Hello,

We sell outdoor equipment to contractors and farmers, and we need a petrol-engine cold water pressure washer on wheels. Our customers clean concrete, machinery and siding where there is no mains power. Plan for 6,000 a year at a works cost of about 320 dollars.

It should give at least 180 bar at the pump and 8 litres a minute. One person pulls it over gravel and kerbs, on sites full of nails, so a puncture must not stop it. Allow for a 250 N lift on the handle. Two people load it into a van, so it should weigh no more than 45 kg dry. With gun and hose stowed on it, it has to fit a bay 1,300 mm long, 750 mm wide and 700 mm high. It ships with the handle off, to keep the carton low, and the buyer must fit the handle without tools.

It has to start on a rope without the pump fighting back. Users let go of the trigger and walk away with the engine running; five minutes of that must not harm it. The trigger should need no more than 80 N in the middle of the grip. It must also draw detergent from a bucket, between 1 part in 10 and 1 in 25. Dealers want to change the water seals with hand tools, without opening the oil side.

Our accessories fix the connections: 3/4-11.5 garden hose thread at the inlet, 3/8 in quick couplings on the pressure hose, M22 x 1.5 between gun and lance, and 1/4 in quick-plug nozzles.

We have a general metalworking and plastics plant, with moulding, machining, welding, sheet and tube work and painting. Regular suppliers do castings, forgings, extrusions, heat treatment, plating, springs, rubber and catalogue parts.

Regards,
Product manager, outdoor equipment

## Design

**Turning engine power into 180 bar**

1. **Rating.** The brief's minimum is 8 L/min x 180 bar / 600 = 2.4 kW of water power. A soap injector will stay in the flow and cost some pressure, so I rate the pump at 207 bar and 9.3 L/min, or 3.2 kW. A 3.6 kW engine leaves only 0.4 kW for friction. I take a bought 196 cm3, 4.3 kW engine with the common SAE J609 flange and 3/4 in shaft.

2. **Direct drive.** At 3,400 rpm and 90% filling, 8 L/min needs 2.6 cm3 a turn. A 2:1 gearbox would need 5.2 cm3, plus gears and a housing, against both the mass and the cost limit. The pump bolts straight to the engine.

3. **Three plungers.** Two plungers of 9 mm stroke would need 145 mm2 each and push 2.6 kN at 180 bar, and the flow would stop twice a turn. Three need 97 mm2 and 1.7 kN, and their strokes overlap. I choose 12 mm x 9 mm: 113 mm2 x 27 mm = 3.05 cm3 a turn. At 207 bar each pushes 2.34 kN.

4. **Eccentric shaft and rods.** Rods move the plungers both ways, so no return springs are needed. With two plungers loaded, the 20 mm necks see 75 N m, or 75,000 / 785 = 96 MPa before the notch effect. Hence hardened 42CrMo4 and 1 mm fillets.

**Keeping water and oil apart**

5. **Seals.** Each plunger has a pressure packing, a low-pressure water seal and an oil seal. Leakage past the packing returns to the inlet. An open, drained gap of 9.5 mm separates water seal from oil seal; it is longer than the stroke. Packings and water seals sit between crankcase and manifold, so eight M6 screws expose them while the oil stays shut in.

6. **Manifold.** Water parts are mostly brass or stainless; the crankcase, which holds oil, is cheaper, lighter aluminium. The manifold is a forging, because milling it from solid would turn much costly brass into chips. Six disc valves with 1.5 mm lift stand in pairs under three plugs.

**When the user lets go, and when he pulls the rope**

7. **Unloader.** A plain relief valve would turn 2.4 kW into heat at the brief's minimum and warm half a litre of water by about 1.1 K a second. Instead, a check valve traps the hose pressure, which lifts a bypass valve, and the pump circulates at low pressure. The spring gives about 80 N/mm x 5.1 mm = 410 N on a net 18.1 mm2, so it opens near 225 bar. The hose and couplers are rated at 275 bar. A 63 C thermal valve spills water that still grows hot.

8. **Easy start.** A spring holds a ball valve open between outlet and inlet galleries during cranking. The running flow shuts it, at an estimated 3.6 L/min.

9. **Detergent.** A 1.8 mm jet feeds a 3 mm throat and a stepped diffuser. With the wide soap nozzle the throat sucks; a 1.3 mm hole meters about 1 part in 15. With a fine nozzle, a ball shuts the soap line.

**A trigger for one hand**

10. **Ball valve.** The 7 mm ball seals on a 4.95 mm circle. At 225 bar that takes 433 N, plus 12 N of spring. The pin bears up to 10.8 mm from the pivot and the hand about 95 mm, so 445 x 10.8 / 95 = 51 N. A 7 mm sealing circle would need about 100 N and fail.

11. **Thrust path.** The same 445 N pushes the valve body backwards. Two ribs in each nylon shell back its machined rear face.

**A cart that fits the van**

12. **Frame.** A bent 35 x 1.5 mm steel tube is bolted to a 2 mm pressed base, which carries engine and axle. Wheels of 254 mm with solid foam tyres cannot go flat.

13. **Handle.** A fixed handle would make the carton 600 mm high; without it the engine is highest, at 490 mm. Spanner bolts break the no-tools rule, so two T-knobs draw the legs onto the edges of half-round channels. A 250 N lift gives about 31 MPa in the legs at the clamp and 45 MPa in the channels.

14. **Stowage.** Gun and lance are over 1.1 m long and cannot stand upright under 700 mm. They lie along the handle's slope at one end of the panel; the hose hangs at the other.

**How each family is made at 6,000 a year**

- Frame tube and handle: CNC bent at one 75 mm radius, drilled, welded, powder coated.
- Base and channels: blanked and pressed; the base's 4 mm embosses have sloping walls.
- Crankcase, rear cover, flange and rods: die-cast A380, with draft and machining stock on the seats.
- Manifold and gun valve body: hot-forged CW617N, with straight drilled passages closed by plugs.
- Plungers, bypass valve, its seat and the gun seat: 420 stainless, turned, hardened and ground.
- Fittings, plugs and retainers: turned brass bar.
- Panel, gun shells, trigger and knobs: injection moulded, walls mostly 2 to 3 mm.
- Eccentric shaft: turned, slotted, hardened and ground.
- Barrel, feed pipe and lance: 304 pipe, cut, threaded and faced; the lance is also bent.
- Valve discs: blanked from stainless strip and ground flat.
- Springs: coiled; the latch's leaf spring is blanked from strip.

**Bought**

Engine, wheels, hose, couplers, nozzles, bearings, seals, O-rings, thermal valve, inlet swivel, grommets and fasteners. Catalogue parts save tooling and serve the cost aim.

**Order of assembly**

1. Weld and coat base and frame; bolt them together; add feet, wheels and engine.
2. Pin plungers to rods and slide them into the crankcase. Thread the shaft through the rod eyes; add bearings, seals, flange and cover.
3. Load the manifold with seals, valves, unloader and injector, and screw it on.
4. Key the pump to the engine and bolt it up.
5. Clamp on the handle; add panel, grommets and nozzles.
6. Build the gun, add the lance, and stow gun and hose. For the carton, the handle comes off again with its panel.

**Check against the brief**

- Pressure and flow: met by calculation, 207 bar at the pump and 3.05 cm3 x 3,400 rpm x 90% = 9.3 L/min, against 180 bar and 8 L/min.
- Mass: met, about 40 kg against 45 kg.
- Stowed size: met, about 1,160 x 670 x 605 mm in a bay of 1,300 x 750 x 700 mm.
- Handle lift: met for stress, 45 MPa at most in legs and channels, where S235 yields at 235 MPa; whether hand-tightened knobs keep the legs from turning under some 38 N m each is to be tested, once the clamping force has been worked out.
- Punctures: met, no air in the tyres.
- Gravel and kerbs: not shown. The pull on 254 mm wheels must be worked out and tried, and the product manager asked for the kerb height.
- Handle without tools: met, two knobs.
- Trigger: met by calculation, about 50 N before friction, with 80 N allowed.
- Connections: met, 3/4-11.5 inlet, 3/8 in hose couplings, M22 x 1.5 at the lance and 1/4 in nozzle plugs.
- Water seals: met, the inlet swivel and eight screws come off and the oil side stays closed.
- Rope start: to be tested.
- Five minutes with the gun shut: to be tested.
- Detergent: to be tested. The injector should work against about 9.6 bar and meet about 6.2.
- Cost: not costed; a priced parts list must be held against the 320 dollars before release. The bought engine, castings, forgings and limited use of brass serve it.

**Weak spots**

- The gun's valve body gives an estimated 0.2 to 0.3 mm under the trigger's push, so at full pressure the ball lifts at most about 1.3 mm instead of 1.5.
- With the notch, the shaft necks reach an estimated 200 MPa; this needs an endurance test.
- The first crosshead clears the shaft's shoulder by only 1 mm.
- Spring scatter moves the unloader's opening pressure, so a shim is chosen on test.
- The stowed gun's butt and the hose's end stand 100 to 125 mm behind the handle, and the lance tip slightly ahead of the bumper, where they can be knocked. This stays open: handle and bumper need guards that reach past them, within the 140 mm that the bay leaves.

design.py (build123d, millimetres) builds the pieces and their assembly, and ends with product, the parts list, where each made piece names the folder of its shop programs. Its other words: bodies: what moves as one, the first standing still; joins: how the copies of a body hold; joints: a tree, each at 0 in the pose drawn; stops: copies that meet at the end of a range; loops: pins that close a linkage; followers: pushed along until they touch; springs: their two ends; order: each copy with the way it comes from, and how far; show: about six seconds of the product at work; bends: pressed aside as the other moves; yearly: how many are made in a year; spec: the ratings, loads, sizes and flows of such a product. Part 1 of 4:

FILE: design.py
"""Petrol-engine cold water pressure washer: 207 bar, 9.4 L/min."""
from functools import cache
from math import atan, cos, degrees, radians, sin, sqrt, tan

from build123d import *


# Tube frame. x runs to the rear; corners are those of the +y side.
TUBE_D, TUBE_WALL, BEND_R, FRAME_Y = 35, 1.5, 75, 150
NOSE, ANKLE, KNEE = Vector(-258, FRAME_Y, 320), Vector(-153, FRAME_Y, 130), Vector(388, FRAME_Y, 20)
SPLAY, LEAN, SLOPE = 12.5, 7.5, 18.5  # uprights outward and rearward; handle above level
UP = Vector(tan(radians(LEAN)), tan(radians(SPLAY)), 1).normalized()
OUT = Vector(0, cos(radians(SPLAY)), -sin(radians(SPLAY)))
LUG_AT, TUBE_END, LEG_END, CLAMP_AT, CHANNEL_END, ELBOW_AT = 101, 135, 236, 283, 305, 483  # up from the knee
CHANNEL_R, CHANNEL_T, CHANNEL_IN = 15.9, 3, 20
LEG_INSET = sqrt((TUBE_D / 2) ** 2 - (CHANNEL_R - CHANNEL_T) ** 2)
ELBOW, HANDLE_L = KNEE + UP * ELBOW_AT - OUT * LEG_INSET, 290
BOLT_HOLE, SQUARE_HOLE, NUTSERT_HOLE, FOOT_PILOT = 8.5, 9, 9, 5  # the square takes a DIN 603 M8 neck
CAP_T, WEEP_D, WEEP_X = 2, 6, 326
SLEEVE_D, NECK_HOLE, NECK_DEPTH = 16, 12.5, 4
SLEEVE_HEAD_D, CROWN_GAP = 19, 0.6  # a handle sleeve's head stops short of the channel's crown, so that the knob draws the leg onto the edges
FRONT_BOLT_X, FOOT_X, FOOT_D, FOOT_H, FOOT_SEAT = -112, 300, 38, 27, 10
WING_SPAN, WING_TURN, WING_H, HUB_D, HUB_H, NUT_H = 72, 57, 18, 22, 16, 6.8

# Wheels and axle
WHEEL_D, WHEEL_W, WHEEL_Y, TREADS, RIM_D, HUB_IN, HUB_OUT = 254, 88, 221, 56, 140, 48, 9
AXLE_D, AXLE_L, AXLE_Z, COLLAR_D, COLLAR_W = 16, 496, WHEEL_D / 2, 28, 11  # the axle is welded through both rails

# Base
SHEET, DECK_Z, RAIL_Z, SKIRT_Z, EMBOSS = 2, 137, 152, 103, 4
RAIL_Y, RAIL_W, RAIL_R = FRAME_Y + TUBE_D / 2 + SHEET, 24, 8
RAIL_RUN = [(-138, 0), (40, 0), (378, 13)]  # x, and how far the rail has drawn in
DECK_FRONT, DECK_REAR, APRON_Y, NOTCH_X = -112, 393, 109, -82
RIBS, RIB_W, RIB_END = [(320, 36), (269, 60), (218, 84), (167, 92)], 38, 124  # x and inner end
RIB_HOLES, SIDE_HOLES, SIDE_HOLE_Z = [(320, -73), (320, -109)], (206, 277), 116
PAD_W, LUG_T, LUG_W, LUG_FOOT = 36, 3, 54, 34  # engine pads, and the lugs behind the rear bolts

# Panel, in the plane of the handle: x up the slope from the elbows, z square to it
PANEL = Plane((ELBOW.X, 0, ELBOW.Z), (cos(radians(SLOPE)), 0, sin(radians(SLOPE))), (-sin(radians(SLOPE)), 0, cos(radians(SLOPE))))
PANEL_WALL, PANEL_Z, BEAD_H, BEAD_RUN, BEAD_PITCH = 3, 22, 4, 5, 63.5
PANEL_FRONT, PANEL_REAR, PANEL_SCREWS = 40, 196, (68, 168)
GROMMET_X, GROMMET_PITCH, GROMMET_HOLE = 178, 51, 16
COIL_X, COIL_Z, COIL_R, HOSE_D, GUN_Y = 122, -112, 103, 15, 291

# Engine, 196 cm3: origin under the flange face, on the plane of the feet
ENGINE_AT = Vector(95, -38, DECK_Z + EMBOSS)
SHAFT_Z, ENGINE_SHAFT, ENGINE_SHAFT_L, KEY, ENGINE_FOOT_H = 106, 19.05, 61.5, 4.76, 15
ENGINE_PCD, UNF_516 = 92, (7.94, 1.058)  # SAE J609 A flange, tapped 5/16-24 UNF; 3/4 in shaft with a 3/16 in key
ENGINE_FEET = [(x, y) for x in (-37, -113) for y in (-66, 96)]
ENGINE_BOLTS = [(a * ENGINE_PCD / sqrt(8), b * ENGINE_PCD / sqrt(8)) for a in (-1, 1) for b in (-1, 1)]
TANK_AT, CLEANER_AT, SILENCER_AT, STARTER_TURN = (-103, -7), (-178, 167), (-35, 167), 30

# Standard faces
G_14, G_38, G_PITCH = 13.16, 16.66, 1.337  # G 1/4 and G 3/8
M22, M20, M18, M10, M5, M4 = (22, 1.5), (20, 1.5), (18, 1.5), (10, 1), (5, 0.8), (4, 0.7)  # diameter, pitch
EJECTOR_FLATS, PLUG_FLATS, CAP_FLATS, BARB_FLATS = 22, 24, 25.4, 14
GLAND_DEPTH, GLAND_W, SLIDING_DEPTH, BACKUP_W = 1.15, 2, 1.25, 1  # grooves for O-rings of 1.5 cord; those that slide have a back-up ring
LEAD, LEAD_L = 1, 0.87  # a 30 degree lead-in: on the diameter, and along it

# Pump: origin on the shaft at the engine's face, plungers along +y
PUMP_AT, BAR = ENGINE_AT + (0, 0, SHAFT_Z), 207
PLUNGER_D, THROW, ROD_L, PITCH, MIDDLE = 12, 4.5, 30, 30, 118  # 3.05 cm3 a turn
CYLINDERS, PHASES = [MIDDLE + k * PITCH for k in (-1, 0, 1)], (120, 0, 240)
CAM_D, CAM_W, NECK_D, WRIST_D, EYE_D, ROD_W = 30, 14, 20, 8, 14, 12  # eccentrics and rods
NECK_R = 1
GUIDE_D, GUIDE_START, GUIDE_END, CROSSHEAD, PLUNGER_L = 22, 25, 46, (-7, 11), 54  # drawn back, the first crosshead clears the shaft's shoulder
DRIVE_BEARING, FAR_BEARING = (30, 55, 13), (20, 47, 14)  # 6006 and 6204: bore, outside, width
SHAFT_START, DRIVE_X, FAR_X, SHAFT_END, KEYWAY_END = 12, 62, 160, 178, 57
CASE_X, CASE_END, CASE_BACK, CASE_NOSE, CASE_HALF, STOCK = 56, 185, -33, 57, 42.5, 0.6
LIP_D, LIP_W, PACKING_D, PACKING_W, RETAINER_D, REGISTER = 18, 4, 20, 5, 24, 3  # the retainers reach into the case and centre the manifold
OIL_SEAL_AT, WATER_SEAL_AT, SUPPORT_AT, STEP_AT, BACKUP_AT, PACKING_AT = -4.5, 5, 9, 12, 14.5, 16  # from the case's nose; the drained gap between oil and water seal is longer than the stroke
RETAINER_TIP, TIP_D, TIP_BORE = OIL_SEAL_AT + 0.2, 17, 14.5  # the retainer's tip backs the heel of the oil seal
SLOT_W, SLOT_DEPTH, SLOT_TURNS = 4, 2.3, (0, 60, 120)  # slots across the tip: one opens on the case's drain however the retainer is turned
ROOM_X, ROOM_Z, COVER_X, COVER_DEPTH, COVER_LUG, FILLER_Y, DRAIN_Z = 39, 34.5, 56, 20, 13, -45, -25
COVER_SCREWS = [(MIDDLE + a * 48.5, b * 36.5) for a in (-1, 1) for b in (-1, 1)]
FLANGE_SCREWS, FLANGE_T, FLANGE_SIDE = [(a * 10, b * 34) for a in (-1, 1) for b in (-1, 1)], 6.5, 88
HEAD_SCREWS = [(MIDDLE + (k - 1.5) * PITCH, b * 11) for k in range(4) for b in (-1, 1)]
VALVE_Y, HEAD_FRONT, HEAD_START, TOWER_Z, OUTLET_Z, INLET_Z, INLET_Y, PLUG_L = 99, 114, 38, 51, 21, -22, 130, 12  # galleries
START_X, START_Z, START_SEAT_Z, START_BALL_D, START_SEAT_D, START_POCKET = 56, 35, 9, 8, 6, 5  # easy-start valve: open while cranking, shut by the running flow
SEAT_H, SEAT_RIM, SEAT_BORE, SUCTION_D, DELIVERY_D, SUCTION_Z, CAGE_H = 7, 2, 8.2, 14, 17, -12, 13  # a delivery valve stands on each suction valve
CAGE_BORE, RING_BORE, PLUG_BORE = 15, 15.5, 17.8  # the bores widen above each O-ring, so that it passes the cross holes free
DELIVERY_Z, DISC_D, DISC_T, LIFT, CAGE_ROOF = SUCTION_Z + SEAT_H + CAGE_H, 10, 1.9, 1.5, 8
UNLOADER_X, UNLOADER_TOP, BYPASS_Z, SENSE_Z, STEM_D, PISTON_D = 184, 57, 2, 34, 8, 9.5  # hose pressure on the step of the stem lifts the bypass valve
BODY_Z, CAP_Z, STEM_TOP, SPRING_TOP, CAP_TOP, KNOB_Z, KNOB_TOP = 26, 62, 79, 114, 118, 57, 121
KNOB_TURNS, STOP_Z, STOP_Y, STOP_PIN = 3, CAP_Z + 3, 9, (3, 18)  # two pins across the cap run in a groove of the body, and stop the knob while the spring still presses
STOP_GROOVE, STOP_COLLAR, STOP_COLLAR_H = 14.5, 20, 1  # they meet a plain collar, just under the root of the cap's thread
SHIM = 1  # chosen on test, so that the valve opens at 207 to 240 bar with the cap on its shoulder
CHECK_X, JET_X, BARB_X, BARB_Z, OUTLET_X, EJECTOR_END, GALLERY_END = 195, 216, 225, 42, 250, 294, 206  # check valve and soap injector
CHECK_BORE = 8  # reamed: the poppet's lip fills it and backs the O-ring
SOAP_BORE, SOAP_GROOVE = 4.8, (5.9, BARB_Z + 0.4, BARB_Z + 2)
CHEMICAL_RUN = [(BARB_X, VALVE_Y, BARB_Z + 8), (BARB_X, VALVE_Y, 76), (258, 82, 92), (388, -74, 50), (390, -63, 88)]

# Gun: origin on the barrel at the front of the shells, x to the rear, y up
GUN = Plane(PANEL.from_local_coords((PANEL_REAR + 0.2, GUN_Y, 0)), PANEL.x_dir, (0, -1, 0))
SHELL_WALL, SHELL_HALF, GRIP_RAKE = 2.5, 16, 30
PIPE_D, PIPE_WALL, PIPE_THREAD_L = 13.5, 2.3, 14  # DN8 pipe with G 1/4 ends
SOCKET, PIPE_IN, PIPE_NOSE = 13, 12, (11.4, 3)  # each pipe is screwed down on a copper ring on the floor of its socket
PIPE_BORE, PIPE_MOUTH, PIPE_STOCK = PIPE_D - 2 * PIPE_WALL, 9.2, 0.8
PIN_Y, BODY_FRONT, BODY_REAR, BALL_D, PAD_X, RISER_X, RISER_TOP = -21, 50, 100, 7, 45.5, 66.5, 16  # ball valve
GUN_SEAT_X, BALL_SEAT_X, GUN_SEAT_D, GUN_SEAT_BORE, GUN_SEAT_MOUTH = 70, 74, 8, 4.7, 5.3  # its hardened seat
THRUST_Y, THRUST_L = 8.3, 12  # a rib on each side of its rear plug backs the valve body against the trigger's push
PIVOT, PULL, TRIGGER_HALF, PIN_PLAY = (40, -12), 10, 6, 0.5  # the pin stops short of the ball, so that the ball always seats
LATCH_AT, LATCH_L, LATCH_HALF, LATCH_HUB, LATCH_WING = (-13.5, -96), 28, 4, 3.5, 15  # safety latch, lifted by its wings
LEAF_RESTS, LEAF_LAP, LEAF_HALF, LEAF_T, LEAF_PRELOAD = (-18, 33), 2, 10, 0.8, 0.4  # a leaf presses on the square heel of the latch, and snaps it stowed or locked
FEED = Plane((80, PIN_Y, 0), (0, 0, 1), (-sin(radians(GRIP_RAKE)), cos(radians(GRIP_RAKE)), 0))  # up the handle
FEED_MOUTH, FEED_END = 36, 131.5  # the coupler's sleeve slides back outside the butt
SHELL_SCREWS = [(20, 14), (107, 7), (27, -25), (122, -66), (144.5, -104)]
GRIP_FROM, GRIP_L, GRIP_CAP = -395, 394.5, 3
SPIGOT, GRIP_SCREW = (-32, 14, -16.5, 16.1), Plane((-16, -19, 0), (0, 0, 1), (0, -1, 0))  # the grip is screwed to a nut in the nose of the shells
GRIP = [(-19, 7, 6), (-9, 16.5, 6), (9, 16.5, 6), (19, 7, 6), (19, -7, 6), (9, -16.5, 6), (-9, -16.5, 6), (-19, -7, 6)]
BARREL_END, NIPPLE_X, LANCE_BEND, LANCE_DROP, LANCE_TIP = -437, -452, -877, 17, 84


def along(origin, way, x_dir=None):
    """A plane whose z runs along an axis."""
    return Plane(origin, x_dir=x_dir, z_dir=way)


def turned(profile, at=Plane.XY):
    """A body of revolution from a closed run of (diameter, z)."""
    with BuildPart() as body:
        with BuildSketch(Plane.XZ):
            add(Face(Wire.make_polygon([(d / 2, z) for d, z in profile])))
        revolve(axis=Axis.Z)
    return at.location * body.part


def solid(outside, at=Plane.XY):
    """The same from an outline that is closed along the axis."""
    return turned([(0, outside[0][1]), *outside, *[(0, outside[-1][1])] * bool(outside[-1][0])], at)


def rod(d, z0, z1, at=Plane.XY):
    return solid([(d, z0), (d, z1)], at)


def hexagon(flats, z0, z1, at=Plane.XY, draft=0):
    with BuildPart() as body:
        with BuildSketch(at.offset(z0)):
            RegularPolygon(flats / 2, 6, major_radius=False)
        extrude(amount=z1 - z0, taper=-draft)
    return body.part


def drilled(d, depth, at):
    """A drilled hole with its point, down the plane's z."""
    return solid([(d, 0), (d, -depth), (0, -depth - d / 2 / tan(radians(59)))], at)


def outline(corners):
    """A face from corners (x, y) or (x, y, radius)."""
    with BuildSketch() as flat:
        Polygon(*[c[:2] for c in corners], align=None)
        for c in corners:
            if c[2:] and c[2]:
                fillet(flat.vertices().sort_by_distance(c[:2])[0], c[2])
    face = flat.face()
    return face if face.normal_at().Z > 0 else -face


def inset(corners, by, closed=True):
    """The same corners moved to the right of their run, with radii to match."""
    moved, n = [], len(corners)
    for k, c in enumerate(corners):
        a, b = (Vector(c[:2]) - Vector(corners[k - 1][:2])).normalized(), (Vector(corners[(k + 1) % n][:2]) - Vector(c[:2])).normalized()
        a, b = (b if k == 0 and not closed else a), (a if k == n - 1 and not closed else b)
        p = Vector(c[:2]) + (a + b).cross(Vector(0, 0, by)) / (1 + a.dot(b))
        moved.append((p.X, p.Y, c[2] + (by if a.cross(b).Z > 0 else -by) if c[2:] and c[2] else 0))
    return moved


def under(line, depth, floor):
    """The face between a floor and a line that runs left to right, taken so much deeper."""
    line = inset(line, depth, closed=False)
    return outline([*line, (line[-1][0], floor), (line[0][0], floor)])


def mound(corners, rows, at=Plane.XY):
    """A body on a clockwise outline, through rows of (z, inset)."""
    return Solid.make_loft([at.offset(z).location * outline(inset(corners, by)).outer_wire() for z, by in rows], ruled=True)


def box(x0, x1, y0, y1, r=0):
    return [(x0, y0, r), (x0, y1, r), (x1, y1, r), (x1, y0, r)]


def block(x0, x1, y0, y1, z0, z1):
    return Solid.make_box(x1 - x0, y1 - y0, z1 - z0, Plane((x0, y0, z0)))


def both(corners):
    """Corners of the +y side, then their mirror images in reverse."""
    return [*corners, *[(c[0], -c[1], *c[2:]) for c in reversed(corners)]]


def bent(corners, d, wall, radius):
    """A tube along straights between corners."""
    with BuildPart() as tube:
        with BuildLine() as path:
            FilletPolyline(*corners, radius=radius)
        with BuildSketch(along(corners[0], Vector(corners[1]) - Vector(corners[0]))):
            Circle(d / 2)
            Circle(d / 2 - wall, mode=Mode.SUBTRACT)
        sweep(path=path.wire())
    return tube.part


def sided(v, side):
    return Vector(v.X, side * v.Y, v.Z)


def upright(height, side, out=0):
    """On a rear upright: z points outward and x up the tube."""
    return along(sided(KNEE + UP * height + OUT * out, side), sided(OUT, side), sided(UP, side))


def runner(x, side):
    """The middle of the tube that slopes from ankle to knee."""
    return sided(ANKLE + (KNEE - ANKLE) * ((x - ANKLE.X) / (KNEE.X - ANKLE.X)), side)


# ---- Cart
BUMPER_PATH = both([tuple(p) for p in (KNEE + UP * TUBE_END, KNEE, ANKLE, NOSE)])
HANDLE_PATH = both([tuple(p) for p in (ELBOW - UP * (ELBOW_AT - LEG_END), ELBOW, ELBOW + PANEL.x_dir * HANDLE_L)])
FOOT_TOP = runner(FOOT_X, 1).Z - TUBE_D / 2
SIDES = (-1, 1)
SLEEVES = [*[along(runner(FRONT_BOLT_X, s) + (0, s * TUBE_D / 2, 0), (0, s, 0)) for s in SIDES], *[upright(LUG_AT, s, TUBE_D / 2) for s in SIDES], *[upright(CLAMP_AT, s, TUBE_D / 2 - LEG_INSET) for s in SIDES]]
NUTSERTS = [PANEL.shift_origin(PANEL.from_local_coords((x, s * ELBOW.Y, 0))).offset(TUBE_D / 2) for s in SIDES for x in PANEL_SCREWS]
BUMPER_HOLES = [*[(SLEEVE_D + 0.1, TUBE_D + 1, at) for at in SLEEVES[:4]], *[(FOOT_PILOT, 6, along((FOOT_X, s * FRAME_Y, FOOT_TOP - 1), (0, 0, -1))) for s in SIDES],
                *[(WEEP_D, 7, along((WEEP_X, s * FRAME_Y, FOOT_TOP - 5), (0, 0, -1))) for s in SIDES]]  # diameter, depth, mouth
HANDLE_HOLES = [*[(SLEEVE_D + 0.1, TUBE_D + 1, at) for at in SLEEVES[4:]], *[(NUTSERT_HOLE, 5, at) for at in NUTSERTS]]
SLEEVE = [(SLEEVE_D, -TUBE_D), (SLEEVE_D, 0)]
HANDLE_SLEEVE = [*SLEEVE, (SLEEVE_HEAD_D, 0), *[(d, sqrt((CHANNEL_R - CHANNEL_T) ** 2 - d**2 / 4) + LEG_INSET - TUBE_D / 2 - CROWN_GAP) for d in (SLEEVE_HEAD_D, NECK_HOLE + 1)]]  # its shoulder lies on the tube
CAP_R, CAP_TONGUE = CHANNEL_R - 0.05, CHANNEL_R - CHANNEL_T - 0.1
TUBE_CAP = both([(-CAP_R, CAP_R, CAP_R - 0.15), (-0.1, CAP_R), (-0.1, CAP_TONGUE), (CAP_TONGUE, CAP_TONGUE, CAP_TONGUE - 0.1)])


def make_sleeve(profile=SLEEVE):
    """Counterbored for a carriage bolt's neck."""
    face = profile[-1][1]
    return fitting(profile, [(BOLT_HOLE, -TUBE_D), (BOLT_HOLE, face - NECK_DEPTH), (NECK_HOLE, face - NECK_DEPTH), (NECK_HOLE, face)])


def make_handle_sleeve():
    return make_sleeve(HANDLE_SLEEVE)


def make_tube_cap():
    with BuildPart() as cap:
        with BuildSketch():
            add(outline(TUBE_CAP))
        extrude(amount=CAP_T)
    return cap.part


def make_bumper_tube():
    with BuildPart() as tube:
        add(bent(BUMPER_PATH, TUBE_D, TUBE_WALL, BEND_R))
        add([drilled(*hole) for hole in BUMPER_HOLES], mode=Mode.SUBTRACT)
    return tube.part


def make_handle():
    with BuildPart() as tube:
        add(bent(HANDLE_PATH, TUBE_D, TUBE_WALL, BEND_R))
        add([drilled(*hole) for hole in HANDLE_HOLES], mode=Mode.SUBTRACT)
    return tube.part


def make_channel():
    with BuildPart() as channel:
        with BuildSketch(Plane.YZ.offset(TUBE_END - CHANNEL_IN - CLAMP_AT)):
            Circle(CHANNEL_R)
            Circle(CHANNEL_R - CHANNEL_T, mode=Mode.SUBTRACT)
            split(bisect_by=Plane.XZ, keep=Keep.BOTTOM)
        extrude(amount=CHANNEL_END - TUBE_END + CHANNEL_IN)
        Box(SQUARE_HOLE, SQUARE_HOLE, 3 * CHANNEL_R, mode=Mode.SUBTRACT)  # for the carriage bolt's neck
    return channel.part


def base_form(depth):
    """All that lies under the base's upper face, or under a face so much deeper."""
    with BuildPart() as form:
        for x, drawn in [(RAIL_RUN[0][0] - 20, 0), RAIL_RUN[1], (RAIL_RUN[2][0] + 26, RAIL_RUN[2][1] + 1)]:
            y = RAIL_Y - drawn
            rail = [(y - RAIL_W - 7, DECK_Z, 5), (y - RAIL_W, RAIL_Z, RAIL_R), (y, RAIL_Z, RAIL_R), (y, SKIRT_Z - 10)]
            with BuildSketch(Plane.YZ.offset(x)):
                add(outline(inset([(-c[0], *c[1:]) for c in reversed(rail)] + rail, depth, closed=False)))
        loft(ruled=True)
        for x, way in ((DECK_FRONT, -1), (DECK_REAR, 1)):  # aprons
            with BuildSketch(Plane.XZ):
                edge, top = x - way * depth, DECK_Z - depth
                add(outline([(edge, 0), (edge, top, RAIL_R - depth), (edge - way * 20, top), (edge - way * 20, 200), (edge + way * 60, 200), (edge + way * 60, 0)]))
            extrude(amount=APRON_Y + 4, both=True, mode=Mode.SUBTRACT)
        pads = [box(ENGINE_AT.X + x - PAD_W / 2, ENGINE_AT.X + x + PAD_W / 2, -RIB_END, RIB_END, 9) for x, _ in ENGINE_FEET[::2]]
        ribs = [box(x - RIB_W / 2, x + RIB_W / 2, *sorted((s * y, s * RIB_END)), 9) for x, y in RIBS for s in (-1, 1)]
        shield = [(140, -50, 12), (140, 50, 12), (275, 20, 12), (275, -20, 12)]
        for shape in (*pads, *ribs, shield):
            add(mound(shape, [(DECK_Z - depth, depth * 0.35), (DECK_Z + EMBOSS - depth, 5 + depth * 0.35)]))
    return form.part


BASE_HOLES = [*[(9, ENGINE_AT.X + x, ENGINE_AT.Y + y) for x, y in ENGINE_FEET], *[(7, x, y) for x, y in RIB_HOLES]]
RAIL_HOLES = [(AXLE_D + 0.2, 0, AXLE_Z), *[(11, x, SIDE_HOLE_Z) for x in SIDE_HOLES]]


def make_base():
    front, rear = RAIL_RUN[0][0], RAIL_RUN[2][0]
    with BuildPart() as base:
        add(base_form(0))
        add(base_form(SHEET), mode=Mode.SUBTRACT)
        with BuildSketch():  # notched for the tubes at the front, and short of the lugs at the rear
            add(outline(both([(front - 20, APRON_Y), (NOTCH_X, APRON_Y, 5), (NOTCH_X, FRAME_Y + 2, 5), (front, FRAME_Y + 2), (front, 200),
                              (rear, 200), (rear, APRON_Y, 4), (DECK_REAR + 10, APRON_Y)])))
        extrude(amount=200, mode=Mode.INTERSECT)
        with BuildSketch(Plane.XZ):
            add(outline([(front, SKIRT_Z, 12), (front, 200), (DECK_REAR + 10, 200), (DECK_REAR + 10, SKIRT_Z)]))
        extrude(amount=200, both=True, mode=Mode.INTERSECT)
        for y in (-RAIL_Y - 2, RAIL_Y - 18):
            with BuildSketch(Plane.XZ.offset(y)):
                for d, x, z in RAIL_HOLES:
                    with Locations((x, z)):
                        Circle(d / 2)
                with Locations((FRONT_BOLT_X, runner(FRONT_BOLT_X, 1).Z)):
                    Rectangle(SQUARE_HOLE, SQUARE_HOLE)
            extrude(amount=20, mode=Mode.SUBTRACT)
        add([rod(d, DECK_Z - 5, DECK_Z + 10, Plane((x, y, 0))) for d, x, y in BASE_HOLES], mode=Mode.SUBTRACT)
    return base.part


LUG_REACH = (KNEE + UP * LUG_AT).X - RAIL_RUN[2][0]  # from the rail's end to the bolt

def make_lug():
    """Closes the rail's end and carries the rear bolt."""
    with BuildPart() as lug:
        with BuildSketch(Plane.XZ):
            add(outline([(-LUG_REACH, -LUG_FOOT), (-LUG_REACH, 0, 2 * LUG_T), (15, 0), (15, -LUG_T), (LUG_T - LUG_REACH, -LUG_T, LUG_T), (LUG_T - LUG_REACH, -LUG_FOOT)]))
        extrude(amount=LUG_W / 2, both=True)
        fillet(lug.edges().filter_by(Axis.Z).group_by(Axis.X)[-1], 12)
        Cylinder(BOLT_HOLE / 2, 3 * LUG_T, mode=Mode.SUBTRACT)
    return lug.part


def make_axle():
    with BuildPart() as axle:
        Cylinder(AXLE_D / 2, AXLE_L)
    return axle.part


def foot_saddle():
    return rod(TUBE_D, -80, 80, along((0, 0, runner(FOOT_X, 1).Z), KNEE - ANKLE))


def make_foot():
    with BuildPart() as foot:
        Cone(FOOT_D / 2 - 1, FOOT_D / 2, FOOT_H, align=(Align.CENTER, Align.CENTER, Align.MIN))
        fillet(foot.edges().sort_by(Axis.Z)[0], 2)
        add(foot_saddle(), mode=Mode.SUBTRACT)
        add(solid([(16, 0), (15, FOOT_SEAT), (6.5, FOOT_SEAT), (6.5, FOOT_H)]), mode=Mode.SUBTRACT)
    return foot.part


WING = [(-HUB_D / 2, 0), (-WING_SPAN / 2, 9, 3), (-WING_SPAN / 2 + 1, WING_H, 3), (-8, HUB_H - 2), (8, HUB_H - 2), (WING_SPAN / 2 - 1, WING_H, 3), (WING_SPAN / 2, 9, 3), (HUB_D / 2, 0)]


def wing_pockets():
    roof = mound([(-40, -5), (-40, WING_H - 2), (-8, HUB_H - 5), (8, HUB_H - 5), (40, WING_H - 2), (40, -5)], [(-12, 0), (12, 0)], Plane.XZ)
    return [Rot(0, 0, turn) * mound([(9.6, -5.8, 1), (9.6, 5.8, 1), (32.8, 2.4, 1), (32.8, -2.4, 1)], [(0, 0), (HUB_H, 0.3)]) & roof for turn in (0, 180)]


def make_t_knob():
    with BuildPart() as knob:
        add(solid([(HUB_D, 0), (HUB_D - 1.5, HUB_H)]))
        with BuildSketch(Plane.XZ):
            add(outline(WING))
        wings = extrude(amount=12, both=True, mode=Mode.PRIVATE)
        plan = [(-WING_SPAN / 2 - 2, -4), (-WING_SPAN / 2 - 2, 4), (0, 10), (WING_SPAN / 2 + 2, 4), (WING_SPAN / 2 + 2, -4), (0, -10)]
        add(wings & mound(plan, [(0, 0), (WING_H + 1, 0.5)]))
        add(wing_pockets(), mode=Mode.SUBTRACT)
        add([make_nut(), rod(8, 0, NUT_H), solid([(12.4, NUT_H), (14.5, HUB_H + 1)])], mode=Mode.SUBTRACT)  # moulded over an ISO 4032 M8 nut
    return knob.part


def panel_form(depth):
    """All that lies under the panel's upper face, or under a face so much deeper."""
    top, floor = PANEL_Z - depth, -70
    field = [(47, -236, 7), (47, 232, 7), (86, 232, 7), (86, 198, 3), (150, 198, 3), (150, 232, 7), (189, 232, 7), (189, 136, 8), (162, 110, 6),
             (162, -110, 6), (189, -136, 8), (189, -236, 7), (151, -236, 7), (151, -203, 3), (86, -203, 3), (86, -236, 7)]
    hook = [(230, PANEL_Z), (266, PANEL_Z, 10), (271, -19, 8), (GUN_Y + 20, -19, 6), (GUN_Y + 22, -7, 4), (340, -7)]
    finger = [(230, PANEL_Z), (GUN_Y + 21, PANEL_Z, 14), (GUN_Y + 25, 4, 2), (340, 4)]
    saddle = [(250, COIL_R), (326, COIL_R, 2), (329, COIL_R + 11, 4), (345, COIL_R + 11)]
    with BuildPart() as form:
        with BuildSketch(Plane.XZ.offset(-230)):
            add(under([(0, -24), (38, PANEL_Z, 7), (230, PANEL_Z)], depth, floor))
        extrude(amount=470)
        for line, x0, x1 in ((hook, 0, 115), (finger, 115, 230), ([(-276, -62), (-261, PANEL_Z, 10), (-240, PANEL_Z)], 0, 230)):
            with BuildSketch(Plane.YZ.offset(x0)):
                add(under(line, depth, floor))
            extrude(amount=x1 - x0)
        with BuildSketch(along((COIL_X, 0, COIL_Z), (-1, 0, 0), (0, -1, 0))):  # hose hook
            add(under(saddle, depth, 0))
        add(revolve(axis=Axis((COIL_X, 0, COIL_Z), (0, 1, 0)), mode=Mode.PRIVATE) & block(0, 230, -350, -250, floor, PANEL_Z))
        add(mound(field, [(top, depth / 3), (top + BEAD_H, BEAD_RUN + depth / 3)]))
        add(mound(box(55, 153, -146, 146, 8), [(top + BEAD_H - 0.6, 0.3), (top + BEAD_H + 0.1, 0)]), mode=Mode.SUBTRACT)  # label recess
        gusset = [(19, -12), (19.6, 6.2, 6.5), (35.5, PANEL_Z + BEAD_H, 11), (66, PANEL_Z + BEAD_H), (66, -12)]
        flank = [(y, depth + by) for y, by in ((-7, BEAD_H + 0.4), (-2, 0), (2, 0), (7, BEAD_H + 0.4))]
        for k in range(6):
            add(mound([(*c[:2], c[2] + 2) if c[2:] else c for c in gusset], flank, Plane.XZ.offset((k - 2.5) * BEAD_PITCH)))
        for x, end in ((54, 256), (81, 256), (155, 298), (182, 298)):  # beads along the gun rest
            add(mound(box(x - 7, x + 7, 220, end, 6.5), [(top, depth / 3), (top + BEAD_H, BEAD_RUN + depth / 3)]))
    return form.part


PANEL_HOLES = [*[(GROMMET_HOLE, GROMMET_X, (k - 2) * GROMMET_PITCH) for k in range(5)], *[(6.6, x, s * ELBOW.Y) for x in PANEL_SCREWS for s in (-1, 1)]]


def make_panel():
    plan = [(19, -196, 4), (19, 196, 4), (PANEL_FRONT - 2, 216, 4), (PANEL_FRONT, GUN_Y + 28, 4), (90, GUN_Y + 28, 4), (90, 248, 6), (146, 248, 6), (146, GUN_Y + 28, 4),
            (PANEL_REAR, GUN_Y + 28, 4), (PANEL_REAR, 140, 6), (210, 123, 6), (210, -123, 6), (PANEL_REAR, -140, 6), (PANEL_REAR, -333, 4),
            (COIL_X - 74, -333, 4), (PANEL_FRONT - 2, -216, 4)]
    with BuildPart() as panel:
        add(panel_form(0))
        add(panel_form(PANEL_WALL), mode=Mode.SUBTRACT)
        add(mound(plan, [(-60, -1.4), (30, 0.2)]), mode=Mode.INTERSECT)
        add([rod(d, 10, 30, Plane((x, y, 0))) for d, x, y in PANEL_HOLES], mode=Mode.SUBTRACT)
    return panel.part


def make_tyre():
    r, half = WHEEL_D / 2, WHEEL_W / 2
    with BuildPart() as tyre:
        with BuildSketch(Plane.XZ):
            add(outline([(RIM_D / 2 - 4, 6 - half), (RIM_D / 2, 6 - half), (r - 30, -half, 60), (r - 2, 2 - half, 8), (r - 2, half - 2, 8), (r - 30, half, 60), (RIM_D / 2, half - 6), (RIM_D / 2 - 4, half - 6)]))
        revolve(axis=Axis.Z)
        with BuildSketch(Plane.YZ.offset(r - 3)):  # one pitch of tread blocks
            for z, length in ((0, 22), (-26, 16), (26, 16)):
                Polygon(*[(a * 6, z + b * (length / 2 - 3 * abs(a))) for a, b in ((-1, -1), (0, -1), (1, -1), (1, 1), (0, 1), (-1, 1))], align=None)
        blocks = extrude(amount=2.9, mode=Mode.PRIVATE).solids()
        with BuildSketch(Plane.YZ.offset(r - 3)):
            with GridLocations(1, 28, 1, 2):
                Polygon((-6, -3), (0, -6), (6, -3), (6, 3), (0, 6), (-6, 3), align=None)
        between = extrude(amount=2.9, mode=Mode.PRIVATE).solids()
        add([Rot(0, 0, 360 / TREADS * (k + shift)) * b for k in range(TREADS) for row, shift in ((blocks, 0), (between, 0.5)) for b in row])
        with Locations((0, 0, half - 1), (0, 0, 1 - half)):
            with PolarLocations(r - 7, 3 * TREADS // 2):
                Box(14, 3, 13, mode=Mode.SUBTRACT)  # shoulder notches
    return tyre.part


def make_rim():
    half = WHEEL_W / 2
    dish = [(RIM_D - 8, half - 6), (RIM_D, half - 6), (RIM_D, half - 5), (RIM_D - 6, half - 3), (116, half - 7), (108, half - 18), (96, half - 22), (90, 6), (64, 1), (58, 4), (38, 4)]
    with BuildPart() as rim:
        add(turned([*dish, (34, HUB_OUT), (AXLE_D + 0.2, HUB_OUT), (AXLE_D + 0.2, -HUB_IN), (34, -HUB_IN), *[(d, -z) for d, z in reversed(dish)]]))
    return rim.part


def make_collar():
    with BuildPart() as collar:
        add(turned([(AXLE_D + 0.05, 0), (COLLAR_D, 0), (COLLAR_D, COLLAR_W - 1), (COLLAR_D - 2, COLLAR_W), (AXLE_D + 0.05, COLLAR_W)]))
        add(rod(6, 0, COLLAR_D, along((0, 0, COLLAR_W / 2), (1, 0, 0))), mode=Mode.SUBTRACT)
    return collar.part


HOSE_TAIL = COIL_Z - COIL_R - 24
HOSE_ENDS = [along((-22, -280, HOSE_TAIL), (-1, 0, 0), (0, 1, 0)), along((312, -243, HOSE_TAIL), (1, 0, 0), (0, 1, 0))]


def make_pressure_hose():
    """15 m, in the panel's plane."""
    first = COIL_R + HOSE_D / 2
    with BuildPart() as hose:
        with BuildSketch(along((COIL_X, 0, COIL_Z), (-1, 0, 0), (0, -1, 0))):  # the coil is drawn as rings
            with Locations(*[(280 + 12.5 * k, first + 13.5 * n) for k in range(4) for n in range(3)], (330, first + 28), (330, first + 19.5), (342, first + 29), (342, first + 16), (342, first + 3)):
                Circle(HOSE_D / 2)
            add(outline([(280, first), (280, first + 27), (342, first + 27), (342, first + 16), (322, first + 16), (318, first)]))
        revolve(axis=Axis((COIL_X, 0, COIL_Z), (0, 1, 0)))
        add(rod(HOSE_D - 1, -COIL_X - 22, 0, HOSE_ENDS[0]))
        with BuildLine() as tail:
            FilletPolyline((COIL_X - 30, -286, HOSE_TAIL), (COIL_X + 45, -243, HOSE_TAIL), HOSE_ENDS[1].origin, radius=80)
        with BuildSketch(HOSE_ENDS[1]):
            Circle(HOSE_D / 2 - 0.5)
        sweep(path=tail.wire())
        add([solid([(HOSE_D - 1, -40), (17, -36), (17, -2), (G_38, 0), (G_38, 11)], end) for end in HOSE_ENDS])  # crimped ends
    return hose.part


# ---- Engine, bought as one unit
CRANK = along((0, 0, SHAFT_Z), (1, 0, 0), (0, 1, 0))  # z along the shaft


@cache
def make_engine_block():
    bore = along((-65, 0, SHAFT_Z), (0, cos(radians(25)), sin(radians(25))), (1, 0, 0))
    with BuildPart() as engine:
        with BuildSketch(Plane.YZ.offset(-132)):
            add(outline([(-54, 10), (-54, 58), (-76, 64, 8), (-76, 170, 25), (-40, 192, 20), (72, 192, 20), (72, 10)]))
        extrude(amount=124)
        with BuildSketch(Plane.YZ.offset(-34)):  # cover joint
            add(outline([(-52, 58), (-83, 62, 10), (-83, 174, 28), (-42, 199, 22), (79, 199, 22), (79, 58)]))
        extrude(amount=12)
        add([rod(16, -44, -14, Plane.YZ.shift_origin((0, y, z))) for y, z in ((-80, 82), (-80, 160), (-40, 196), (50, 196))])
        add([hexagon(12, -14, -8, Plane.YZ.shift_origin((0, y, z))) for y, z in ((-80, 82), (-80, 160), (-40, 196), (50, 196))])
        add([block(-128, -34, -81, -70, z, z + 4) for z in (76, 96, 116, 136, 146, 156)])  # ribs
        add(block(-127, -23, -81, 111, 0, ENGINE_FOOT_H))
        add([rod(9, 0, ENGINE_FOOT_H, Plane((x, y, 0))) for x, y in ENGINE_FEET], mode=Mode.SUBTRACT)
        add(rod(84, 0, 145, bore))
        with Locations(bore.location):
            with Locations(*[(0, 0, 92 + 8 * k) for k in range(7)]):
                Box(106, 100, 2.5)  # cooling fins
            with Locations((0, 0, 157)):
                Box(100, 92, 28)  # head
        add(mound(box(-43, 43, -33, 33, 14), [(171, 0), (192, 2), (198, 8)], bore))  # valve cover
        add(rod(30, 180, 225, Plane((-45, 150, 0))))  # exhaust pipe
        add([block(x - 10, x + 10, y - 12, y + 12, 180, 222) for x in (-55, -115) for y in (-58, 45)])  # tank brackets
        add(rod(124, -9, 0, CRANK))
        add([rod(UNF_516[0], -18, 0, Plane.YZ.shift_origin((0, y, SHAFT_Z + z))) for y, z in ENGINE_BOLTS], mode=Mode.SUBTRACT)
        add(solid([(30.2, -28.1), (30.2, -19.9), (ENGINE_SHAFT + 0.2, -19.9), (ENGINE_SHAFT + 0.2, 0)], CRANK), mode=Mode.SUBTRACT)
        filler = along((-16, -55, 40), (0, -1, 1), (1, 0, 0))
        add([solid([(22, 0), (22, 22), (28, 22), (28, 28)], filler), mound(box(-13, 13, -3, 3, 2), [(28, 0), (44, 0.5)], filler)])  # oil filler
        add(rod(30, -205, -100, Plane.YZ.shift_origin((0, 160, 196))))  # carburettor, with bowl, fuel cock and levers
        add(solid([(10, 132), (12, 140), (40, 146), (44, 172), (48, 172), (48, 178), (34, 178), (34, 232)], Plane((-178, 160, 0))))
        add([solid([(18, 150), (22, 168), (26, 168), (26, 200), (14, 200), (14, 214)], Plane((-200, 136, 0))), block(-200, -178, 130, 160, 178, 192)])
        add([block(-226, -190, y - 4, y + 4, z, z + 5) for y, z in ((128, 192), (140, 209))])
    return engine.part


@cache
def make_engine_fan_cover():
    shell = [(-100, SHAFT_Z - 100, 99), (-100, SHAFT_Z + 100, 99), (118, SHAFT_Z + 100, 16), (118, SHAFT_Z - 10, 30), (50, SHAFT_Z - 100, 70)]
    switch = along((-168, -80, 162), (0, -1, 0))
    with BuildPart() as cover:
        add(mound(shell, [(-205, 9), (-202, 4), (-196, 1.5), (-132, -2)], Plane.YZ))
        add(solid([(48, -12), (44, 18), (34, 20), (34, 30), (30, 33)], switch))  # stop switch
        add(mound(box(-16, 16, -3, 3, 2), [(33, 0), (41, 0.6)], switch.rotated((0, -50, 0)).shift_origin(switch.origin)))
        add(make_engine_block(), mode=Mode.SUBTRACT)
    return cover.part


def make_engine_starter():
    front = along((-205, 0, SHAFT_Z), (-1, 0, 0), (0, 1, 0))
    rope = along((-228, 62, SHAFT_Z + 14), (0, 1, 0.22), (1, 0, 0))
    with BuildPart() as starter:
        add(solid([(184, 0), (184, 4), (172, 6), (166, 22), (150, 38), (134, 44), (70, 45), (68, 43)], front))
        with Locations(front.location):
            with PolarLocations(51, 28):  # air slots in the face
                with Locations((0, 0, 45)):
                    Box(24, 5, 10, mode=Mode.SUBTRACT)
        for r, z in ((83, 14), (79, 24), (73, 33)):  # and round the rim
            with BuildSketch(front.offset(z - 2.5)):
                Circle(95)
                Circle(r - 5, mode=Mode.SUBTRACT)
                with PolarLocations(80, 6, start_angle=STARTER_TURN):
                    Rectangle(40, 30, mode=Mode.SUBTRACT)
            extrude(amount=5, mode=Mode.SUBTRACT)
        with BuildSketch(front.offset(6)):  # screw pockets
            with PolarLocations(86, 6, start_angle=STARTER_TURN):
                SlotOverall(34, 17)
        extrude(amount=45, mode=Mode.SUBTRACT)
        with BuildSketch(front.offset(6)):
            with PolarLocations(82, 6, start_angle=STARTER_TURN):
                RegularPolygon(5, 6, major_radius=False)
        extrude(amount=6)
        add(solid([(26, 0), (22, 24), (12, 28), (14, 56)], rope))
        add(mound(box(-22, 42, -10, 10, 9.5), [(52, 6), (62, 0), (70, 0), (74, 3)], rope))  # pull handle
        add(make_engine_fan_cover(), mode=Mode.SUBTRACT)
    return starter.part


def make_engine_tank():
    at = Plane((*TANK_AT, 0))
    with BuildPart() as tank:
        add(mound(box(-116, 116, -101, 101, 38), [(222, 16), (226, 11), (251, 5), (251.5, 0), (257, 0), (257.5, 5), (321, 15)], at))
        fillet(tank.edges().group_by(Axis.Z)[-1], 20)
        add(mound([(-130, -44, 5), (-130, 44, 5), (48, 50, 44), (48, -50, 44)], [(315, 4), (321, 0)], at), mode=Mode.SUBTRACT)  # channel round the filler
        add(mound([(-130, 298), (-130, 325), (-36, 325), (-36, 315)], [(-41, 0), (41, 0)], along((*TANK_AT, 0), (0, -1, 0), (1, 0, 0))), mode=Mode.SUBTRACT)  # it runs out over the front
        add(solid([(50, 312), (46, 321), (36, 323)], Plane((TANK_AT[0] + 76, TANK_AT[1], 0))))
    return tank.part


def make_engine_fuel_cap():
    with BuildPart() as cap:
        add(solid([(60, 315), (60, 319), (76, 320), (76, 338), (70, 345), (52, 348)], Plane((*TANK_AT, 0))))
        with Locations((*TANK_AT, 338)):
            with PolarLocations(57, 6, start_angle=45):
                Cylinder(26, 28, mode=Mode.SUBTRACT)  # finger scallops
    return cap.part


def make_engine_air_cleaner():
    at = Plane((*CLEANER_AT, 0))
    with BuildPart() as cleaner:
        add(mound(box(-50, 50, -62, 62, 18), [(232, -1), (254, -1), (255, 1), (321, 3)], at))
        fillet(cleaner.edges().group_by(Axis.Z)[-1], 13)
        add(mound([(-46, 231), (-38, 240), (-24, 240), (-16, 231)], [(-52, 0), (-44, 0)], along((*CLEANER_AT, 0), (1, 0, 0), (0, 1, 0))), mode=Mode.SUBTRACT)  # notch over the choke lever
        add(solid([(52, 320), (46, 326), (28, 327), (24, 335)], at))
        add(mound(box(-3.5, 3.5, -19, 19, 3), [(328, 0), (345, 1)], at))  # wing nut
        add(mound(box(-46, -27, -16, 48, 8), [(165, 3), (172, 0), (232, 0)], at))  # elbow to the carburettor
        add(hexagon(10, -230, -220, Plane.YZ.shift_origin((0, 180, 185))))
    return cleaner.part


def make_engine_silencer():
    at = Plane((*SILENCER_AT, 0))
    with BuildPart() as silencer:
        add(mound(box(-54, 54, -66, 66, 22), [(225, 4), (288, 2), (289, 0), (305, 0), (319, 17)], at))
        with Locations((*SILENCER_AT, 314)):  # slots in the heat shield
            with GridLocations(92, 10, 2, 9):
                Box(12, 5, 14, mode=Mode.SUBTRACT)
            with GridLocations(10, 116, 7, 2):
                Box(5, 12, 14, mode=Mode.SUBTRACT)
        with Locations(*[(*SILENCER_AT, z) for z in (240, 252, 264, 276)]):
            with GridLocations(104, 48, 2, 2):
                Box(8, 38, 5, mode=Mode.SUBTRACT)
        add(mound([(14, 24), (30, 24), (28, -38, 6), (-12, -35), (-12, -21), (12, -21, 8)], [(316.5, 2.5), (319, 0)], at), mode=Mode.SUBTRACT)  # swage between the screws
        for x, y in ((22, 24), (-12, -28), (20, -34)):
            screw = Plane((SILENCER_AT[0] + x, SILENCER_AT[1] + y, 0))
            add(solid([(16, 315), (24, 319)], screw), mode=Mode.SUBTRACT)
            add(hexagon(8, 315, 318.5, screw))
        outlet = along((*SILENCER_AT, 268), (0, 1, 0))
        add(rod(36, 60, 70, outlet))
        add(rod(20, 50, 70, outlet), mode=Mode.SUBTRACT)
    return silencer.part


def make_engine_shaft():
    with BuildPart() as shaft:
        add(solid([(30, -28), (30, -20), (ENGINE_SHAFT, -20), (ENGINE_SHAFT, ENGINE_SHAFT_L - 1), (ENGINE_SHAFT - 2, ENGINE_SHAFT_L)], CRANK))
        add(block(ENGINE_SHAFT_L - 45, ENGINE_SHAFT_L, -KEY / 2, KEY / 2, SHAFT_Z + (ENGINE_SHAFT - KEY) / 2 - 0.3, SHAFT_Z + 20), mode=Mode.SUBTRACT)
    return shaft.part


# ---- Pump. A port is its mouth and its cuts: (kind, diameter, depth), with the pitch if tapped and the angle if chamfered.
def cutter(at, kind, d, depth, more=0):
    if kind == "chamfer":
        return solid([(d, -depth), (d - 3.2, -depth - 1.6 / tan(radians(more / 2)))], at)
    return drilled(d, depth + 3, at.offset(3)) if kind == "drill" else rod(d, -depth, 3, at)


def cuts(ports):
    return [cutter(at, *step) for at, steps in ports for step in steps]


def lead(d, depth=0):
    """The lead-in for a seal, where a bore of d begins."""
    return ("chamfer", d + LEAD, depth, 60)


def seat_bore(d, depth):
    return [("flat", d - 0.4, depth), ("bore", d, depth)]


def gland(d, z, depth=GLAND_DEPTH, width=GLAND_W):
    """Corners of an O-ring groove in a diameter that fits a bore of d."""
    return [(d - 0.05, z), (d - 2 * depth, z), (d - 2 * depth, z + width), (d - 0.05, z + width)]


def drafted(corners, half, at=Plane.XY, draft=1.2):
    """A body that narrows both ways from its parting plane."""
    by = half * tan(radians(draft))
    return mound(corners, [(-half, by), (0, 0), (half, by)], at)


SHAFT_AXIS = along((0, 0, 0), (1, 0, 0), (0, 1, 0))
NOSE_FACES = [along((x, CASE_NOSE, 0), (0, 1, 0)) for x in CYLINDERS]
CASE_PORTS = {
    "+Y": [*[(at, [("flat", 13, CASE_NOSE - GUIDE_END + 1), *seat_bore(LIP_D, LIP_W - OIL_SEAL_AT), *seat_bore(RETAINER_D, REGISTER), lead(LIP_D, REGISTER)]) for at in NOSE_FACES],
           *[(along((x, CASE_NOSE, z), (0, 1, 0)), [("drill", 5, 19), ("tap", 6, 15.5, 1)]) for x, z in HEAD_SCREWS]],
    "-Y": [*[(along((x, GUIDE_START, 0), (0, -1, 0)), seat_bore(GUIDE_D, GUIDE_END - GUIDE_START)) for x in CYLINDERS],
           *[(along((x, CASE_BACK, z), (0, -1, 0)), [("drill", 4.2, 12), ("tap", 5, 10, 0.8)]) for x, z in COVER_SCREWS]],
    "-X": [(along((CASE_X, 0, 0), (-1, 0, 0)), [("bore", DRIVE_BEARING[1] - 0.8, 19), ("bore", DRIVE_BEARING[1], 19), lead(DRIVE_BEARING[1])]),
           *[(along((CASE_X, y, z), (-1, 0, 0)), [("drill", 5, 14.4), ("tap", 6, 12.7, 1)]) for y, z in FLANGE_SCREWS]],
    "+X": [(along((CASE_END, 0, 0), (1, 0, 0)), [("bore", FAR_BEARING[1] - 0.9, 30), ("bore", FAR_BEARING[1] - 0.02, 30)])]}

def crankcase_cores():
    """What the four slides form: oil room with guides, seal pockets, and both bearing seats."""
    with BuildPart() as room:
        with BuildSketch(Plane.YZ):
            add(outline(both([(CASE_BACK - 5, ROOM_Z + 0.1), (-6, ROOM_Z - 0.8, 26), (GUIDE_START, 17, 2)])))
        extrude(amount=CASE_END)
        add(mound(box(MIDDLE - ROOM_X, MIDDLE + ROOM_X, -ROOM_Z - 0.2, ROOM_Z + 0.2, 7), [(-25, 1.3), (5 - CASE_BACK, 0)], Plane.XZ), mode=Mode.INTERSECT)
        guide = [(GUIDE_D + 1.5, CASE_BACK - 5), (GUIDE_D + 0.3, GUIDE_START), (GUIDE_D - 0.8, GUIDE_START), (GUIDE_D - 2, GUIDE_END - 0.5)]
        add([solid(guide, at.offset(-CASE_NOSE)) for at in NOSE_FACES])
        add(mound(box(CYLINDERS[0], CYLINDERS[2], -3.6, 3.6), [(0.5 - GUIDE_END, 0.7), (-GUIDE_START, 0)], Plane.XZ))  # windows between the guides let oil and air pass the crossheads
    reliefs = [mound(box(MIDDLE + x - 3.6, MIDDLE + x + 3.6, *span, 2), [(-CASE_BACK - depth, 0.3), (STOCK - CASE_BACK, 0)], Plane.XZ)
               for x, span, depth in ((49.3, (-29, 29), 5.5), (-49.3, (13, 30), 4.5), (-49.3, (-30, -13), 4.5))]
    pocket = [(12, GUIDE_END - 0.5 - CASE_NOSE), (12.4, -8), (16.4, -8), (17, 0.5 - REGISTER), (22.7, 0.5 - REGISTER), (23, STOCK)]
    nose = [*[solid(pocket, at) for at in NOSE_FACES],
            *[solid([(3.4, -18), (4.5, STOCK)], along((x, CASE_NOSE, z), (0, 1, 0))) for x, z in HEAD_SCREWS],
            *[mound(box(x - left, x + right, -5.8, 5.8, 1.5), [(-CASE_NOSE - STOCK, 0), (depth - CASE_NOSE, 0.03 * depth)], Plane.XZ)
              for (x, _), (left, right, depth) in zip(HEAD_SCREWS[::2], ((3.3, 1.7, 18), (1.7, 1.7, 8), (1.7, 1.7, 8), (1.7, 3.3, 18)))],
            *[mound(box(x - 3, x + 3, -19, -7), [(-CASE_NOSE - STOCK, 0), (-OIL_SEAL_AT - CASE_NOSE, 0.3)], Plane.XZ) for x in CYLINDERS]]  # drains between oil and water seals
    drive = solid([(54.4, CASE_X - STOCK), (53.4, 74.5), (49.4, 74.5), (49, MIDDLE - ROOM_X + 2)], SHAFT_AXIS)
    leads = [solid([(4.5, CASE_X - STOCK), (3.9, CASE_X + 8)], SHAFT_AXIS.shift_origin((0, *p))) for p in FLANGE_SCREWS]
    far = solid([(45.3, FAR_X - 5), (46.4, CASE_END + STOCK)], SHAFT_AXIS)
    return {"-Y": [room.part, *reliefs], "+Y": nose, "-X": [drive - room.part, *leads], "+X": [far - room.part]}


@cache
def crankcase_casting():
    with BuildPart() as case:
        with BuildSketch(Plane.YZ):  # the roof slopes down to the plunger guides
            add(outline(both([(CASE_BACK - 5, ROOM_Z + 4), (-4, ROOM_Z + 3.5, 30), (34, 17)])))
        extrude(amount=CASE_END)
        add(drafted(box(MIDDLE - 43.5, MIDDLE + 43.5, -40, GUIDE_START + 4, 3), 40), mode=Mode.INTERSECT)
        with BuildSketch(Plane.YZ):  # the side walls run on to the nose as ribs
            add(outline(both([(CASE_BACK, ROOM_Z + 6), (0, ROOM_Z + 6, 40), (CASE_NOSE - 4, 16)])))
        slope = extrude(amount=CASE_END, mode=Mode.PRIVATE)
        add([slope & drafted(box(MIDDLE + x - 2.3, MIDDLE + x + 2.3, -40, CASE_NOSE), 41) for x in (-41.5, 41.5)])
        add([rod(GUIDE_D + 7, GUIDE_START + 1 - CASE_NOSE, STOCK, at) for at in NOSE_FACES])
        add([drafted(box(x - 4.9, x + 4.9, CASE_NOSE - 22.5, 70, 3), 16) for x, _ in HEAD_SCREWS[::2]])  # ribs for the manifold's screws
        add([drafted(box(MIDDLE - 53, MIDDLE + 53, CASE_NOSE - 6.5, 70, 2), 17), block(CYLINDERS[0], CYLINDERS[2], GUIDE_START + 1, 40, -6.5, 6.5)])
        add(drafted(box(CASE_X + 1, MIDDLE + COVER_X, -40, CASE_BACK + 7, 2), CASE_HALF))  # rim for the cover
        add(drafted(box(CASE_X - 5, CASE_X + 6, -40, 33, 2), CASE_HALF))  # plate for the flange
        add([drafted(box(CASE_X, CASE_X + 10.5, y - 5.5, y + 5.5, 2), 39.5) for y, _ in FLANGE_SCREWS[::2]])
        add([rod(65, CASE_X, 78, SHAFT_AXIS), rod(56, MIDDLE + ROOM_X, CASE_END + STOCK, SHAFT_AXIS)])
        add(mound([(MIDDLE - 22, -21, 3), (MIDDLE - 17, -2, 3), (MIDDLE + 17, -2, 3), (MIDDLE + 22, -21, 3)], [(ROOM_Z + 2.8, 0.3), (ROOM_Z + 5, 0)]), mode=Mode.SUBTRACT)  # label panel
        add(block(CASE_X - STOCK, CASE_END + STOCK, CASE_BACK - STOCK, CASE_NOSE + STOCK, -50, 50), mode=Mode.INTERSECT)
        add([core for side in crankcase_cores().values() for core in side], mode=Mode.SUBTRACT)
    return case.part


def make_crankcase():
    with BuildPart() as case:
        add(crankcase_casting())
        add(block(CASE_X, CASE_END, CASE_BACK, CASE_NOSE, -50, 50), mode=Mode.INTERSECT)
        for ports in CASE_PORTS.values():
            add(cuts(ports), mode=Mode.SUBTRACT)
    return case.part


COVER = along((MIDDLE, CASE_BACK, 0), (0, -1, 0), (1, 0, 0))  # the cover's own frame
COVER_SEAL = box(-ROOM_X - 4.2, ROOM_X + 4.2, -ROOM_Z - 3.6, ROOM_Z + 3.6, 6)
FILLER = along((0, CASE_HALF + 1.5, CASE_BACK - FILLER_Y), (0, 1, 0))
DRAIN = Plane((0, DRAIN_Z, COVER_DEPTH + 1))
COVER_PORTS = {"+Y": [(FILLER, [("flat", 20, 0), ("drill", 9, 14), ("tap", 10, 12, 1)])], "+Z": [(DRAIN, [("drill", 9, 11), ("tap", 10, 9.3, 1)])]}


def cover_hollows():
    room = mound(box(-ROOM_X - 1.5, ROOM_X + 1.5, -ROOM_Z - 1.1, ROOM_Z + 1.1, 3.6), [(0, 0), (COVER_DEPTH - 6, 0.7), (COVER_DEPTH - 4, 3)]) - solid([(16, COVER_DEPTH - 6), (17, COVER_DEPTH)], Plane((0, DRAIN_Z, 0)))
    groove = mound(COVER_SEAL, [(0, -1.4), (1.5, -1.3)]) - mound(COVER_SEAL, [(0, 1.4), (1.5, 1.3)])
    pockets = [mound(box(x - 3.4, x + 3.4, -y, y, 2), [(0, 0), (depth, 0.045 * depth)]) for x in (-49.3, 49.3) for y, depth in ((27, COVER_DEPTH - 5), (31.8, COVER_LUG - 3))]
    return [room, groove, *pockets, *[solid([(5.9, 0), (5.4, COVER_LUG)], Plane((x - MIDDLE, z, 0))) for x, z in COVER_SCREWS]]


@cache
def cover_casting():
    rim = both([(-COVER_X, CASE_HALF - 0.5, 5), (0, CASE_HALF + 1, 100), (COVER_X, CASE_HALF - 0.5, 5)])
    with BuildPart() as cover:
        add(mound(rim, [(0, 0), (COVER_DEPTH - 3, 0.6), (COVER_DEPTH - 1.5, 2.5)]))
        with BuildSketch(Plane.YZ):  # creased face
            add(outline([(-38, COVER_DEPTH - 2), (0, COVER_DEPTH + 0.5), (38, COVER_DEPTH - 2)]))
        add(extrude(amount=60, both=True, mode=Mode.PRIVATE) & mound(rim, [(COVER_DEPTH - 2, 2.5), (COVER_DEPTH + 1, 4.5)]))
        add([mound(box(x - MIDDLE - 6 - 9 * (x < MIDDLE), x - MIDDLE + 6 + 9 * (x > MIDDLE), z - 6 - 9 * (z < 0), z + 6 + 9 * (z > 0), 5), [(COVER_LUG, 0), (COVER_DEPTH + 1, -0.5)]) for x, z in COVER_SCREWS], mode=Mode.SUBTRACT)
        with BuildPart():
            add(solid([(6, -22), (16, -16), (17.5, -10), (17.5, 0.3)], FILLER))
            add(block(-8.7, 8.7, CASE_HALF - 4, CASE_HALF + 1.8, 0, FILLER.origin.Z))
            add(mound(box(-10, 10, 15, CASE_HALF + 2.4), [(0, 0), (24, 0.85)]), mode=Mode.INTERSECT)
        add(solid([(19, COVER_DEPTH - 3), (18, COVER_DEPTH + 1)], Plane((0, DRAIN_Z, 0))))
        add(cover_hollows(), mode=Mode.SUBTRACT)
    return cover.part


def make_rear_cover():
    with BuildPart() as cover:
        add(cover_casting())
        for ports in COVER_PORTS.values():
            add(cuts(ports), mode=Mode.SUBTRACT)
    return cover.part


FLANGE_SPIGOT = [(DRIVE_BEARING[1] - 0.05, CASE_X), *gland(DRIVE_BEARING[1], CASE_X + 2), (DRIVE_BEARING[1] - 0.05, DRIVE_X - 0.5), (DRIVE_BEARING[1] - 1, DRIVE_X)]
FLANGE_FLOOR, SEAL_D = CASE_X - 6, 47
